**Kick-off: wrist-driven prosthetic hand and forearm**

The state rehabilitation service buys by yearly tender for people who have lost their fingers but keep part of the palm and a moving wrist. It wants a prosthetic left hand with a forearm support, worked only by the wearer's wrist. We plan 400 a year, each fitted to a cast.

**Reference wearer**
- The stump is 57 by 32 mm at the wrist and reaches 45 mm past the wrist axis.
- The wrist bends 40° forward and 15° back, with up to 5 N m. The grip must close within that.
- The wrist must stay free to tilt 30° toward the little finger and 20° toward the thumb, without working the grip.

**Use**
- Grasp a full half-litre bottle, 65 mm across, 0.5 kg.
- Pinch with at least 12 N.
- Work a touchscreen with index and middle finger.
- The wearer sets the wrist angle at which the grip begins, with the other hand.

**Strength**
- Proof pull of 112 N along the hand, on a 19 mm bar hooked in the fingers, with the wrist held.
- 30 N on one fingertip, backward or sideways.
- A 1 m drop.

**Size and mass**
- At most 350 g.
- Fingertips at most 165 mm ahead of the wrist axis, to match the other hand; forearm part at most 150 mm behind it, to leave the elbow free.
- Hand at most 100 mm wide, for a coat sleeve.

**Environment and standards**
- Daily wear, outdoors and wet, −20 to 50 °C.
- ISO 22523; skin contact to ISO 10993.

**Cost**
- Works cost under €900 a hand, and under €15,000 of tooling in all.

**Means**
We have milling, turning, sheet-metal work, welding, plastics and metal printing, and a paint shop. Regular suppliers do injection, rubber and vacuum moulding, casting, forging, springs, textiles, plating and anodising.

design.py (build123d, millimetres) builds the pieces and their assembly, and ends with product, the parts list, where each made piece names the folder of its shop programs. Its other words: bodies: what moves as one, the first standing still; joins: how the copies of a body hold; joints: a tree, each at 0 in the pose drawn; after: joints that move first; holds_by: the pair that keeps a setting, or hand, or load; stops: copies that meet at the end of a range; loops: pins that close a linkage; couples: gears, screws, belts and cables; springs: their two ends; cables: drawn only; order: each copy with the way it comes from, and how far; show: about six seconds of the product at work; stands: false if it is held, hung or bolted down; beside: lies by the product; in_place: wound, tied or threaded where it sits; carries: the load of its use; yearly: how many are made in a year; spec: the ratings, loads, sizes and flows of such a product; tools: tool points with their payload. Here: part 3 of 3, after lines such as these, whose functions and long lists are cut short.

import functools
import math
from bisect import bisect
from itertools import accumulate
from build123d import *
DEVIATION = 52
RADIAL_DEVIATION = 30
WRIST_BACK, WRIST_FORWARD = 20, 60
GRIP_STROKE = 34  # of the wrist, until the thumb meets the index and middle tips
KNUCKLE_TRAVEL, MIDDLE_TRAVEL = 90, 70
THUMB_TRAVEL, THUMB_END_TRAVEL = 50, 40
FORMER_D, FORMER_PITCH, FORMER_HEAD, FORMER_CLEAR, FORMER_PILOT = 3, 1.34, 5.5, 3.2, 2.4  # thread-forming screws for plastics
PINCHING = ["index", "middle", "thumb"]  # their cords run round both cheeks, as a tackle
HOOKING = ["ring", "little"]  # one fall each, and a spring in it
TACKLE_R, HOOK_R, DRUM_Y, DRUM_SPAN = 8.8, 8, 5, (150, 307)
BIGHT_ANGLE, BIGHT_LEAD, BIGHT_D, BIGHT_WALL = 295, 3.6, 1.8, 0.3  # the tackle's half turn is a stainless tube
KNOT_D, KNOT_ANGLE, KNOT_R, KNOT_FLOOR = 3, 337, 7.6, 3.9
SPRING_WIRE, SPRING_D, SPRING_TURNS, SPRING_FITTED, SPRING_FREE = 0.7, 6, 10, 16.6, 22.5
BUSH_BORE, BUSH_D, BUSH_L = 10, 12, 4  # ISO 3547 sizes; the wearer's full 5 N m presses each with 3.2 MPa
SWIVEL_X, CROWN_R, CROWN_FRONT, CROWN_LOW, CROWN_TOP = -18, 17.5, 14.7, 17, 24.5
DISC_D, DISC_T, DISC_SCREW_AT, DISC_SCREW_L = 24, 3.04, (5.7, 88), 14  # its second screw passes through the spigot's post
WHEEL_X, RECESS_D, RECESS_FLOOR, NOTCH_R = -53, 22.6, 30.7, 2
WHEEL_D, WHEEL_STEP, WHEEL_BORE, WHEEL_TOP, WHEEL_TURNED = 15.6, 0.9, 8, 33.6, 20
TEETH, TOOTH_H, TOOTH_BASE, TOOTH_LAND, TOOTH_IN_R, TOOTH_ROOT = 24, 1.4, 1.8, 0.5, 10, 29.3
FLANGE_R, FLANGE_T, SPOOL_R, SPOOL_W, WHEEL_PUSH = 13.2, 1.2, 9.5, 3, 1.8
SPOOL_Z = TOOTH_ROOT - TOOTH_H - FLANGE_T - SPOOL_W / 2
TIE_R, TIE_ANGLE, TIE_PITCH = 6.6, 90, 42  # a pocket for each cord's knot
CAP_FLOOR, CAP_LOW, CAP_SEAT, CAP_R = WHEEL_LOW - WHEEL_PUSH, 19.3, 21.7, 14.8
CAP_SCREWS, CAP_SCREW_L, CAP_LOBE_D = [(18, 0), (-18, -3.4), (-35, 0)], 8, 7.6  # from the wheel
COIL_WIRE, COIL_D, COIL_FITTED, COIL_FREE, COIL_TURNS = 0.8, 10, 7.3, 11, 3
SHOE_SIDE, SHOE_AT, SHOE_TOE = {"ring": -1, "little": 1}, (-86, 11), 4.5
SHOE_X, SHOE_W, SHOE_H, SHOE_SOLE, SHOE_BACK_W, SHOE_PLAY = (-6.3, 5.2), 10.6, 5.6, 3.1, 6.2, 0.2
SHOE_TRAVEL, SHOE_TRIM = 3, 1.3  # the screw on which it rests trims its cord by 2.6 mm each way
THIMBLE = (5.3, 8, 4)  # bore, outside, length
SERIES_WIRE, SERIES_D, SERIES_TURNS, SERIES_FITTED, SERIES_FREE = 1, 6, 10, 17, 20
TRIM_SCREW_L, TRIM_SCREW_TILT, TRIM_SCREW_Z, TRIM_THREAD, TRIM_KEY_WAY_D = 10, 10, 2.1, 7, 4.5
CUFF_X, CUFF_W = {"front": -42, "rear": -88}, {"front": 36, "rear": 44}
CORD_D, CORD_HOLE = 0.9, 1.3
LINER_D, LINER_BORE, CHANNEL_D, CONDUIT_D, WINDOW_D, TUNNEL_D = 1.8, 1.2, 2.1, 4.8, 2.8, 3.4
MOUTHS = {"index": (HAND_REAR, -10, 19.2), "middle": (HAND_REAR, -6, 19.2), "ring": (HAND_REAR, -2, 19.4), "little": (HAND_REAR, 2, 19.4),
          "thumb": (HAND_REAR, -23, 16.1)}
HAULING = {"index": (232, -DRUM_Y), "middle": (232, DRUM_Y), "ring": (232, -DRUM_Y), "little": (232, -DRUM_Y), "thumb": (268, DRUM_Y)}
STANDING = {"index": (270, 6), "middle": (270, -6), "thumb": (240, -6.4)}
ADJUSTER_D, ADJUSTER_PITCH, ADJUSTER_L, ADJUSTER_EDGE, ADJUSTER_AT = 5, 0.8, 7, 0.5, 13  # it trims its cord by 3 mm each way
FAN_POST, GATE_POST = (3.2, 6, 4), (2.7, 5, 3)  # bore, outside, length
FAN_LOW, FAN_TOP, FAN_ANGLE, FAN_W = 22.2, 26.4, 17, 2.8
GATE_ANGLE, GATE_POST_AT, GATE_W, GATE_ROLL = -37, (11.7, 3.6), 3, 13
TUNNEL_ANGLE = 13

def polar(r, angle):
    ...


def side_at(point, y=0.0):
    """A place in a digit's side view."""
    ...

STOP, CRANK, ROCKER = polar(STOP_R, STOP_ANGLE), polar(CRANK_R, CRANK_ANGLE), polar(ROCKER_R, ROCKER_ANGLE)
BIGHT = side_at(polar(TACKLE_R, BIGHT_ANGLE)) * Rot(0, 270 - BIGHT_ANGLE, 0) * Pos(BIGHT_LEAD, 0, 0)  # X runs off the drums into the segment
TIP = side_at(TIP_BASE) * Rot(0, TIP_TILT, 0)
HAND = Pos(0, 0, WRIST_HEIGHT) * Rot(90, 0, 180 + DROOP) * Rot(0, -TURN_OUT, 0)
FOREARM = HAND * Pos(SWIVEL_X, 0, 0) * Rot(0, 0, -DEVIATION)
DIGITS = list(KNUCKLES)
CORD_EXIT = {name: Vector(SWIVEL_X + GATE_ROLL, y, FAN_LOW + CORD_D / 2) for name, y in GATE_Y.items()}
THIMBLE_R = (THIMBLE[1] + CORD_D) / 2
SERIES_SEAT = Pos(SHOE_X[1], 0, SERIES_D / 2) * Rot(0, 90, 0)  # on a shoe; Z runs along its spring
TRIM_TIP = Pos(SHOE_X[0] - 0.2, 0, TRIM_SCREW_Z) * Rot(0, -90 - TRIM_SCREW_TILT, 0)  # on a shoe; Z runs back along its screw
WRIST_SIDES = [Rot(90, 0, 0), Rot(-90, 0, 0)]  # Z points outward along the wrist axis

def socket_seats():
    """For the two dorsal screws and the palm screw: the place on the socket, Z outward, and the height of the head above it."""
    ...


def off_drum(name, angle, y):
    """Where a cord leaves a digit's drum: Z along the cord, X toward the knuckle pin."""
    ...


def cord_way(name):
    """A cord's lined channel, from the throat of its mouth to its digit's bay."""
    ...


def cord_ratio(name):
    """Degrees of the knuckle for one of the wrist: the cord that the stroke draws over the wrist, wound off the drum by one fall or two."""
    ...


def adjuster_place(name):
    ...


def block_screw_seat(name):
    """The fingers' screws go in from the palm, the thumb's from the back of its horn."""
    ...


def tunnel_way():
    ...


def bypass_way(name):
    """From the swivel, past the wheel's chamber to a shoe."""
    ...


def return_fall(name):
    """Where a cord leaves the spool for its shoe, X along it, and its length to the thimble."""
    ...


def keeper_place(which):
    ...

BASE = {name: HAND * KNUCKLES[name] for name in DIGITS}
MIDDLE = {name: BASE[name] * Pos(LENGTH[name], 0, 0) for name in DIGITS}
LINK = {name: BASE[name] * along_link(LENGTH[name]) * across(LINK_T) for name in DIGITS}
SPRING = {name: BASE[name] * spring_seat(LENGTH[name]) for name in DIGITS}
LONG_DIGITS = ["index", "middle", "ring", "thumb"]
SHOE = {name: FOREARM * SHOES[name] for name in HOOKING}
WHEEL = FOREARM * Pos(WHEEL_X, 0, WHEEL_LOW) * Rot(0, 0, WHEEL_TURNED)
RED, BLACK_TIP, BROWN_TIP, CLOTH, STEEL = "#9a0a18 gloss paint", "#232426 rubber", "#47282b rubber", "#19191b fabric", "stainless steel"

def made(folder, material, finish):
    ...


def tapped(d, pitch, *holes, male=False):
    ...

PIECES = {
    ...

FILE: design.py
    "Thumb tip": made("thumb_tip", "silicone", BROWN_TIP),

    **{f"{name.capitalize()} liner": {"bought": f"PTFE tube {LINER_BORE} x {LINER_D}, {cord_way(name).length:.0f} long", "material": "PTFE", "finish": "white plastic", "flexible": True}
       for name in DIGITS},
    **{name: {"bought": f"countersunk thread-forming screw for plastics {FORMER_D} x {length}", "material": "stainless steel 304", "finish": STEEL}
       | tapped(FORMER_D, -FORMER_PITCH, [(0, 0, (FORMER_D - FORMER_HEAD) / 2), (0, 0, -length)], male=True)
       for name, length in (("Cap screw", CAP_SCREW_L), ("Swivel screw", DISC_SCREW_L), ("Trim screw", TRIM_SCREW_L))},
    "Wrist bush": {"bought": f"dry-running polymer plain bush {BUSH_BORE} x {BUSH_D} x {BUSH_L}", "material": "acetal (POM)", "finish": "dark grey plastic"},
    **{name: {"bought": "polished stainless round spacer {} x {} x {}".format(*size), "material": "stainless steel 303", "finish": STEEL}
       for name, size in (("Spigot post", FAN_POST), ("Gate post", GATE_POST), ("Thimble", THIMBLE))},
    **{name: {"bought": size, "material": "stainless steel 304", "finish": STEEL} for name, size in {
        "Palm screw, thread lock": "ISO10642 M3x6", "Socket screw, thread lock": "ISO10642 M3x8",
        "Wrist screw, thread lock": "ISO7380 M4x6", "Block screw, thread lock": "ISO4762 M2.5x8"}.items()},
    **{name: {"bought": size, "material": "stainless steel 420", "finish": STEEL} for name, size in {
        "Knuckle pin": "hardened knurled hinge pin 3 x 14", **dict.fromkeys(("Stop pin", "Middle pin"), "hardened knurled hinge pin 2 x 14"),
        "Short middle pin": "hardened knurled hinge pin 2 x 12",
        "Link pin": "hardened knurled hinge pin 2 x 5", "Core pin": "hardened dowel pin ISO 8734 2 x 8",
        "Thumb core pin": "hardened dowel pin ISO 8734 2 x 10"}.items()},
}


def at(place, x=0.0, y=0.0, z=0.0):
    return list((place * Pos(x, y, z)).position)


def way(place, x, y, z=0.0):
    return list((place * Pos(x, y, z)).position - place.position)


def put(copies, place, direction, travel):
    return {"put": [copies] if isinstance(copies, str) else copies, "from": way(place, *direction), "travel": travel}


def copies_of(digit):
    k, little = DIGITS.index(digit) + 1, digit == "little"
    n = 1 if little else LONG_DIGITS.index(digit) + 1
    core, tip = {"index": ("Core-1", "Index fingertip-1"), "middle": ("Long core-1", "Middle fingertip-1"), "ring": ("Core-2", "Plain fingertip-1"),
                 "little": ("Short core-1", "Little fingertip-1"), "thumb": ("Thumb core-1", "Thumb tip-1")}[digit]
    if digit in PINCHING:
        m = PINCHING.index(digit) + 1
        own = {"segment": f"Finger segment-{m}", "bight": f"Bight tube-{m}", "adjuster": f"Cord adjuster-{m}"}
    else:
        m = HOOKING.index(digit) + 1
        own = {"segment": f"{digit.capitalize()} finger segment-1", "shoe": f"Cord shoe-{m}", "thimble": f"Thimble-{m}", "series spring": f"Series spring-{m}",
               "trim screw": f"Trim screw-{m}"}
    return {"block": f"Knuckle block-{k}", "screw": f"Block screw, thread lock-{k}", "spring": f"Return spring-{k}", "hinge": f"Distal hinge-{k}",
            "link": f"{'Short link' if little else 'Link'}-{n}", "knuckle pin": f"Knuckle pin-{k}", "core pin": "Thumb core pin-1" if digit == "thumb" else f"Core pin-{k}",
            "middle pin": f"{'Short middle pin' if little else 'Middle pin'}-{n}", "crank pin": f"Link pin-{2 * k - 1}", "rocker pin": f"Link pin-{2 * k}",
            "stop pin": f"Stop pin-{k}", "liner": f"{digit.capitalize()} liner-1", "core": core, "tip": tip, **own}


COPIES = {digit: copies_of(digit) for digit in DIGITS}


def digit_bodies(digit):
    c = COPIES[digit]
    return {f"{digit} segment": [c[k] for k in ("segment", "spring", "bight", "knuckle pin", "stop pin", "middle pin") if k in c], f"{digit} link": [c["link"]],
            f"{digit} tip": [c[k] for k in ("hinge", "rocker pin", "core", "core pin", "tip")]}


def digit_joins(digit):
    c = COPIES[digit]
    pressed = {"knuckle pin": "segment", "stop pin": "segment", "middle pin": "segment", "crank pin": "block",
               "rocker pin": "hinge", "core pin": "hinge"}  # the core pin is only a push fit, and the fingertip covers both its ends
    return [*([c[pin], c[seat], "press"] for pin, seat in pressed.items()), [c["tip"], c["core"], "snap"],
            *([[c["bight"], c["segment"], "glue"]] if digit in PINCHING else [])]


def digit_joints(digit):
    """The pins run in food-grade PTFE grease, put into the steel bores at assembly and renewed at the yearly service."""
    first, second = (THUMB_TRAVEL, THUMB_END_TRAVEL) if digit == "thumb" else (KNUCKLE_TRAVEL, MIDDLE_TRAVEL)
    hinge = {"type": "hinge", "axis": way(BASE[digit], 0, 1, 0)}
    return [{"name": f"{digit} knuckle", "on": "hand", "moves": f"{digit} segment", "at": at(BASE[digit]), "range": [0, first], **hinge},
            {"name": f"{digit} end joint", "on": f"{digit} segment", "moves": f"{digit} tip", "at": at(MIDDLE[digit]), "range": [0, second], **hinge},
            {"name": f"{digit} link pin", "on": "hand", "moves": f"{digit} link", "at": at(BASE[digit] * side_at(CRANK)), **hinge}]


def digit_spring(digit):
    return {"copy": COPIES[digit]["spring"], "from": [f"{digit} segment", at(SPRING[digit])], "to": [f"{digit} link", at(SPRING[digit], z=SPRING_FITTED)]}


def digit_steps(digit):
    c, base, link, tip = COPIES[digit], BASE[digit], LINK[digit], MIDDLE[digit] * TIP
    turn = {"turn": {"at": at(base * BIGHT), "axis": way(base * BIGHT, *UP), "angle": 180}}
    lined = [put(c["bight"], base * BIGHT, DOWN, 8) | turn] if digit in PINCHING else []
    steps = [{"put": [c["segment"]]}, *lined, put(c["block"], base, (-1, 0, 0), 20), put([c["knuckle pin"], c["stop pin"]], base, (0, 1, 0), 18),
             {"group": f"{digit} sprung link", "steps": [{"put": [c["link"]]}, put(c["spring"], link, (-1, 0, 0), 32)]},
             put(f"@{digit} sprung link", link, (1, 0, 0), 42), put(c["crank pin"], base, (0, -1, 0), 14),
             put(c["hinge"], link, (1, 0, 0), 14), put([c["middle pin"], c["rocker pin"]], base, (0, 1, 0), 18),
             put(c["core"], tip, (1, 0, 0), 12), put(c["core pin"], base, (0, 1, 0), 12), put(c["tip"], tip, (1, 0, 0), 36)]
    return [{"group": digit, "steps": steps}, put(f"@{digit}", base, (1, 0, 0), 25),
            {"put": [c["screw"]], "path": [way(HAND * block_screw_seat(digit), 0, 0, 22), way(base, 70, 0, 0)]}]


def shoe_steps(digit):
    c, shoe = COPIES[digit], SHOE[digit]
    return [{"group": f"{digit} shoe", "steps": [{"put": [c["shoe"]]}, put(c["thimble"], shoe, UP, 8), put(c["series spring"], shoe, (1, 0, 0), 16)]},
            put(f"@{digit} shoe", shoe, DOWN, 22), {"put": [c["trim screw"]], "path": [way(shoe * TRIM_TIP, 0, 0, TRIM_THREAD + 0.3), way(shoe * TRIM_TIP, -20, 0, 0)]}]


def on_drum(digit, body_name, angle, y, sense=1):
    place = HAND * off_drum(digit, angle, y)
    return [body_name, at(place), way(place, 0, 0, -sense)]


def shell_cord(digit):
    """From its knot in the wheel round the spool, and to the swivel: a pinching digit's through the tunnel, the others' round their thimbles."""
    k = (PINCHING + HOOKING).index(digit)
    spool, tie, (dy, dz) = FOREARM * Pos(WHEEL_X, 0, SPOOL_Z), TIE_ANGLE + WHEEL_TURNED - k * TIE_PITCH, polar(0.75, 108 + 72 * k)
    line = [["wheel", at(spool, *polar(SPOOL_R + CORD_D / 2, tie)), way(spool, *polar(1, tie + 80))]]
    off = 270 + TUNNEL_ANGLE if digit in PINCHING else round(return_fall(digit)[0].orientation.Z - 90) % 360
    line += [["forearm", at(spool, *polar(SPOOL_R + 1.25 - dy, a), dz), way(spool, *polar(1, a + 90))] for a in range(off, tie + 25, -30)][::-1]
    if digit in PINCHING:
        tunnel = tunnel_way()
        return line + [["forearm", at(FOREARM * Pos(0, dy, dz), *tunnel @ (t / 10)), way(FOREARM, *-(tunnel % (t / 10)))] for t in range(9, -1, -1)]
    side, bypass, thimble = SHOE_SIDE[digit], bypass_way(digit), FOREARM * Pos(SHOE_AT[0], SHOE_SIDE[digit] * SHOE_AT[1], SPOOL_Z)
    first, last = off + 90 + 90 * side, 180 - side * (90 - SHOE_TOE)
    line += [[f"{digit} shoe", at(thimble, *polar(THIMBLE_R, a)), way(thimble, *polar(1, a - 90 * side))] for a in (first + (last - first) * t / 4 for t in range(5))]
    return line + [["forearm", at(FOREARM, *bypass @ (t / 10)), way(FOREARM, *-(bypass % (t / 10)))] for t in range(10, -1, -1)]


def cord(digit):
    """From the shell through the swivel's axis, over the wrist and through its liner to the knuckle's drum.
    A pinching digit's goes on round the bight and back over the other cheek, to its knot in the adjuster."""
    k, line, channel, segment = DIGITS.index(digit), shell_cord(digit), cord_way(digit), f"{digit} segment"
    span = Vector(MOUTHS[digit]) - CORD_EXIT[digit]
    if digit == "thumb":
        line += [["arch", at(HAND, *CORD_EXIT[digit]), way(HAND, span.X, span.Y, span.Z / 2)]]
    else:
        post = Pos(SWIVEL_X, 0, CORD_EXIT[digit].Z + CORD_D * (k % 2)) * Rot(0, 0, GATE_ANGLE) * Pos(*GATE_POST_AT)
        turn, radius = math.degrees(math.atan2(span.Y, span.X)) - GATE_ANGLE, post.position.Y - CORD_EXIT[digit].Y
        line += [["arch", at(HAND * post, *polar(radius, a - 90)), way(HAND * post, *polar(1, a), -0.1)] for a in (0, turn)]
    line += [["hand", at(HAND, *MOUTHS[digit]), way(HAND, *span.normalized() + channel % 0)]]
    line += [["hand", at(HAND, *channel @ (t / 14)), way(HAND, *channel % (t / 14))] for t in range(15)]
    angle, y = HAULING[digit]
    line += [on_drum(digit, "hand", angle, y)]
    if digit in HOOKING:
        return line + [on_drum(digit, segment, a, y) for a in (DRUM_SPAN[1] - 5, KNOT_ANGLE)]
    bight, side, adjuster = BASE[digit] * BIGHT, math.copysign(90, y), HAND * adjuster_place(digit)
    standing = HAND * off_drum(digit, STANDING[digit][0], -y)
    line += [on_drum(digit, segment, a, y) for a in range(BIGHT_ANGLE, angle, -45)][::-1]
    line += [[segment, at(bight, *polar(DRUM_Y, side * t)), way(bight, *polar(1, side * (t - 1)))] for t in (1, 0.5, 0, -0.5, -1)]
    line += [on_drum(digit, segment, a, -y, -1) for a in range(BIGHT_ANGLE, STANDING[digit][0], -45)]
    return line + [["hand", at(place, z=z), way(place, *UP)] for place, z in ((standing, 2.5), (adjuster, 0), (adjuster, ADJUSTER_L / 2))]


def pair(name):
    return [f"{name}-1", f"{name}-2"]


SHELL, BODY, ARCH = "Forearm shell-1", "Hand body-1", "Arch-1"
SOCKET_SCREWS = [*pair("Socket screw, thread lock"), "Palm screw, thread lock-1"]
DOWN, UP = (0, 0, -1), (0, 0, 1)

product = {
    "name": "Wrist-driven prosthetic hand",
    "yearly": 400,
    "pieces": PIECES,
    "bodies": {
        "forearm": [SHELL],
        "wheel": ["Tension wheel-1"],
        **{f"{d} shoe": [COPIES[d]["shoe"], COPIES[d]["thimble"]] for d in HOOKING},
        "arch": [ARCH, "Gate post-1", "Swivel thrust washer-1", *pair("Wrist thrust washer"), *pair("Wrist sleeve"), *pair("Wrist journal"), *pair("Wrist screw, thread lock")],
        "hand": [BODY, "Socket-1", "Wrist guard-1", "Palm pad-1", *pair("Wrist bush"), *(f"Sleeve nut-{k}" for k in (1, 2, 3)), *SOCKET_SCREWS,
                 *(c[k] for c in COPIES.values() for k in ("block", "screw", "crank pin", "liner", "adjuster") if k in c)],
        **{name: copies for d in DIGITS for name, copies in digit_bodies(d).items()},
    },
    "joins": [
        ["Palm pad-1", BODY, "snap"],
        *([copy, seat, "press"] for name, seat in (("Wrist bush", BODY), ("Wrist sleeve", ARCH)) for copy in pair(name)),
        ["Wrist guard-1", "Socket-1", "sew"],
        ["Wrist pad-1", "Swivel disc-1", "glue"],  # self-adhesive
        ["Strap keeper-1", "Front cuff-1", "sew"],
        ["Strap keeper-2", "Rear cuff-1", "sew"],
        # Cuffs and padding cling to hook tape on the straps, and peel off for washing
        *([f"{which} strap-1", other, "sew"] for which in ("Front", "Rear") for other in (f"{which} cuff-1", "Padding-1")),
        *(join for d in DIGITS for join in digit_joins(d)),
    ],
    "joints": [
        # The cords cross it on its axis, so it neither draws them nor is turned by them.
        {"name": "swivel", "type": "hinge", "on": "forearm", "moves": "arch", "at": at(FOREARM, z=CROWN_TOP - 1), "axis": way(FOREARM, *DOWN),
         "range": [0, DEVIATION + RADIAL_DEVIATION], "holds_by": "hand"},
        # The grip ends its forward swing; the lugs' forward stop is reached only with the wheel let off.
        {"name": "wrist", "type": "hinge", "on": "arch", "moves": "hand", "at": at(HAND), "axis": way(HAND, 0, 1, 0),
         "range": [-WRIST_BACK, GRIP_STROKE], "holds_by": "hand"},
        # The key pushes and turns the wheel, 2.7 mm of cord a tooth, and so sets the wrist's angle at which the grip begins.
        {"name": "wheel", "type": "turn-slide", "on": "forearm", "moves": "wheel", "at": at(WHEEL, z=6), "axis": way(FOREARM, *DOWN),
         "range": {"slide": [0, WHEEL_PUSH]}, "after": {"wheel.slide": WHEEL_PUSH}, "holds_by": ["Tension wheel-1", SHELL]},
        *({"name": f"{d} shoe", "type": "slide", "on": "forearm", "moves": f"{d} shoe", "at": at(SHOE[d], z=SHOE_H / 2), "axis": way(SHOE[d], 1, 0, 0),
           "range": [0, SHOE_TRAVEL]} for d in HOOKING),
        # Every knuckle's own stops lie at 0 and 90; the thumb's travel is ended by the fingers or the work
        *(joint for d in DIGITS for joint in digit_joints(d)),
    ],
    "stops": [
        *({"joint": "swivel", "at": end, "between": [ARCH, SHELL]} for end in (0, DEVIATION + RADIAL_DEVIATION)),
        {"joint": "wrist", "at": -WRIST_BACK, "between": [BODY, ARCH]},
        {"joint": "wrist", "at": GRIP_STROKE, "between": ["Middle fingertip-1", "Thumb tip-1"]},
        {"joint": "wheel.slide", "at": 0, "between": ["Tension wheel-1", SHELL]},
        {"joint": "wheel.slide", "at": WHEEL_PUSH, "between": ["Tension wheel-1", "Wheel cap-1"]},
        *({"joint": f"{d} shoe", "at": end, "between": [COPIES[d]["shoe"], other]} for d in HOOKING for end, other in ((0, COPIES[d]["trim screw"]), (SHOE_TRAVEL, SHELL))),
    ],
    "loops": [{"between": [f"{d} link", f"{d} tip"], "at": at(MIDDLE[d] * side_at(ROCKER)), "axis": way(BASE[d], 0, 1, 0)} for d in DIGITS],
    # Each digit has its own cord. The stroke draws 11 mm of a finger's and 8 of the thumb's. Ring and little finger shut first; once they meet
    # the work or their stops, their series springs give, and the wrist goes on to close the other three: a pinch of 16 to 18 N at the wearer's full 5 N m.
    # A cord only pulls: behind 0 it hangs slack, and its digit stays on the open stop.
    # Each ratio is the empty stroke's mean; the pinching digits start 4 degrees late
    "couples": [{"follows": f"{d} knuckle", "drive": "wrist", "ratio": cord_ratio(d), "cable": True} for d in DIGITS],
    "springs": [{"copy": "Wheel spring-1", "from": ["forearm", at(FOREARM, WHEEL_X, 0, CAP_FLOOR)], "to": ["wheel", at(FOREARM, WHEEL_X, 0, CAP_FLOOR + COIL_FITTED)]},
                *({"copy": COPIES[d]["series spring"], "from": [f"{d} shoe", at(SHOE[d] * SERIES_SEAT)], "to": ["forearm", at(SHOE[d] * SERIES_SEAT, z=SERIES_FITTED)]}
                  for d in HOOKING),
                *(digit_spring(d) for d in DIGITS)],
    # No supply, motor, sensor or board: the wearer's wrist is the only drive, and the cables are its cords.
    # They are braided polyethylene, 1100 N and 500 at a knot; the full 5 N m on the thumb's alone is 360 N.
    "cables": [{"d": CORD_D, "finish": "#55585a braided cord", "through": cord(d)} for d in DIGITS],
    # Each cord is threaded through its digit and knotted in the open, before the digit goes in, and to the wheel before that goes in.
    # The fingers' adjusters are trimmed before the socket is fitted; the thumb's and the shoes' screws at any time. The cords have no steps here
    "order": [
        {"put": [BODY]},
        *(put(copy, HAND * side, UP, 8) for copy, side in zip(pair("Wrist bush"), WRIST_SIDES)),
        {"put": [c["liner"] for c in COPIES.values()], "in_place": "threaded"},
        *(put(COPIES[d]["adjuster"], HAND * adjuster_place(d), UP, 26 if d == "thumb" else 70) for d in PINCHING),
        *(step for d in DIGITS for step in digit_steps(d)),
        put("Palm pad-1", HAND, DOWN, 15),
        put(ARCH, HAND, (-1, 0, 0), 25),
        put(pair("Wrist thrust washer"), HAND, (-1, 0, 0), 25),
        *(put(f"{name}-{k}", HAND * side, direction, 12) for k, side in enumerate(WRIST_SIDES, 1)
          for name, direction in (("Wrist sleeve", DOWN), ("Wrist journal", UP), ("Wrist screw, thread lock", UP))),
        {"group": "socket", "steps": [{"put": ["Socket-1"]}, {"put": ["Wrist guard-1"], "path": [way(HAND, 0, 0, -4), way(HAND, -25, 0, 0)]}]},
        {"put": ["@socket"], "path": [way(HAND, -16, 0, -2.5), way(HAND, -70, 0, 0)]},
        *(step for k, (seat, _) in enumerate(socket_seats(), 1) for step in (
            {"put": [f"Sleeve nut-{k}"], "path": [way(HAND * seat, 0, 0, -7), way(HAND, -50, 0, 0)]}, put(SOCKET_SCREWS[k - 1], HAND * seat, UP, 12))),
        {"group": "forearm", "steps": [
            {"put": [SHELL]},
            {"put": ["Spigot post-1"], "path": [way(FOREARM, *polar(17, FAN_ANGLE)), way(FOREARM, 0, 0, -10)]},
            *(step for d in HOOKING for step in shoe_steps(d)),
            *(put(copies, FOREARM, DOWN, 22) for copies in ("Tension wheel-1", "Wheel spring-1", "Wheel cap-1", [f"Cap screw-{k}" for k in (1, 2, 3)])),
        ]},
        put("Gate post-1", HAND, UP, 8),
        put("Swivel thrust washer-1", FOREARM, UP, 10),
        put("@forearm", FOREARM, UP, 20),
        *(put(copies, FOREARM, DOWN, 40) for copies in ("Swivel disc-1", pair("Swivel screw"), "Wrist pad-1")),
        put(pair("Strap loop"), FOREARM, (0, -1, 0), 30),
        {"put": ["Front strap-1", "Rear strap-1"], "in_place": "threaded"},
        {"put": ["Front cuff-1", "Rear cuff-1"], "in_place": "wound"},
        *(put(f"Strap keeper-{k}", FOREARM * keeper_place(which), UP, 15) for k, which in enumerate(CUFF_X, 1)),
        put("Padding-1", FOREARM, (-1, 0, 0), 100),
        {"put": ["Key-1"], "from": [0, 1, 0], "travel": 30},
    ],
    "show": [
        {"move": {"swivel": DEVIATION}, "seconds": 0.9},
        {"move": {"wrist": GRIP_STROKE}, "seconds": 1.3},
        {"move": {"swivel": DEVIATION + 20}, "seconds": 0.6},
        {"move": {"swivel": DEVIATION}, "seconds": 0.5},
        {"move": {"wrist": 0}, "seconds": 1.1},
        {"move": {"wheel.slide": WHEEL_PUSH}, "seconds": 0.2},
        {"move": {"wheel.turn": -3 * 360 / TEETH}, "seconds": 0.4},
        {"move": {"wheel.turn": 0}, "seconds": 0.4},
        {"move": {"swivel": 0, "wheel.slide": 0}, "seconds": 0.8},
    ],
    "tools": [{"on": BODY, "at": at(HAND, 100, -10, -34), "payload_kg": 0.5}],
    "carries": [{"on": [c["segment"] for d, c in COPIES.items() if d != "thumb"], "newtons": 112, "way": way(HAND, 1, 0, 0)}],
    "stands": False,  # worn: the forearm holds the shell by its straps, and the stump holds the socket
    "beside": ["Key-1"],
    "spec": {
        "grams": 285,
        "use": "held, outdoor, wet", "celsius": [-20, 50], "drop_mm": 1000,  # worn every day
        "work": [{"drive": "wrist", "by": "hand", "out": "index knuckle", "travel": GRIP_STROKE * cord_ratio("index"), "newtons": 700}],
        "loads": [*({"on": "Distal hinge-2", "newtons": 30, "way": way(HAND, *push), "at": at(MIDDLE["middle"] * TIP, 25)} for push in (UP, (0, 1, 0))),
                  *({"joint": f"{d} knuckle", "newton_metres": 1.5} for d in HOOKING),  # the whole pull on these two, 26 mm from their knuckles
                  {"joint": "wrist", "newton_metres": 5}],  # the wearer's full effort
    },
}
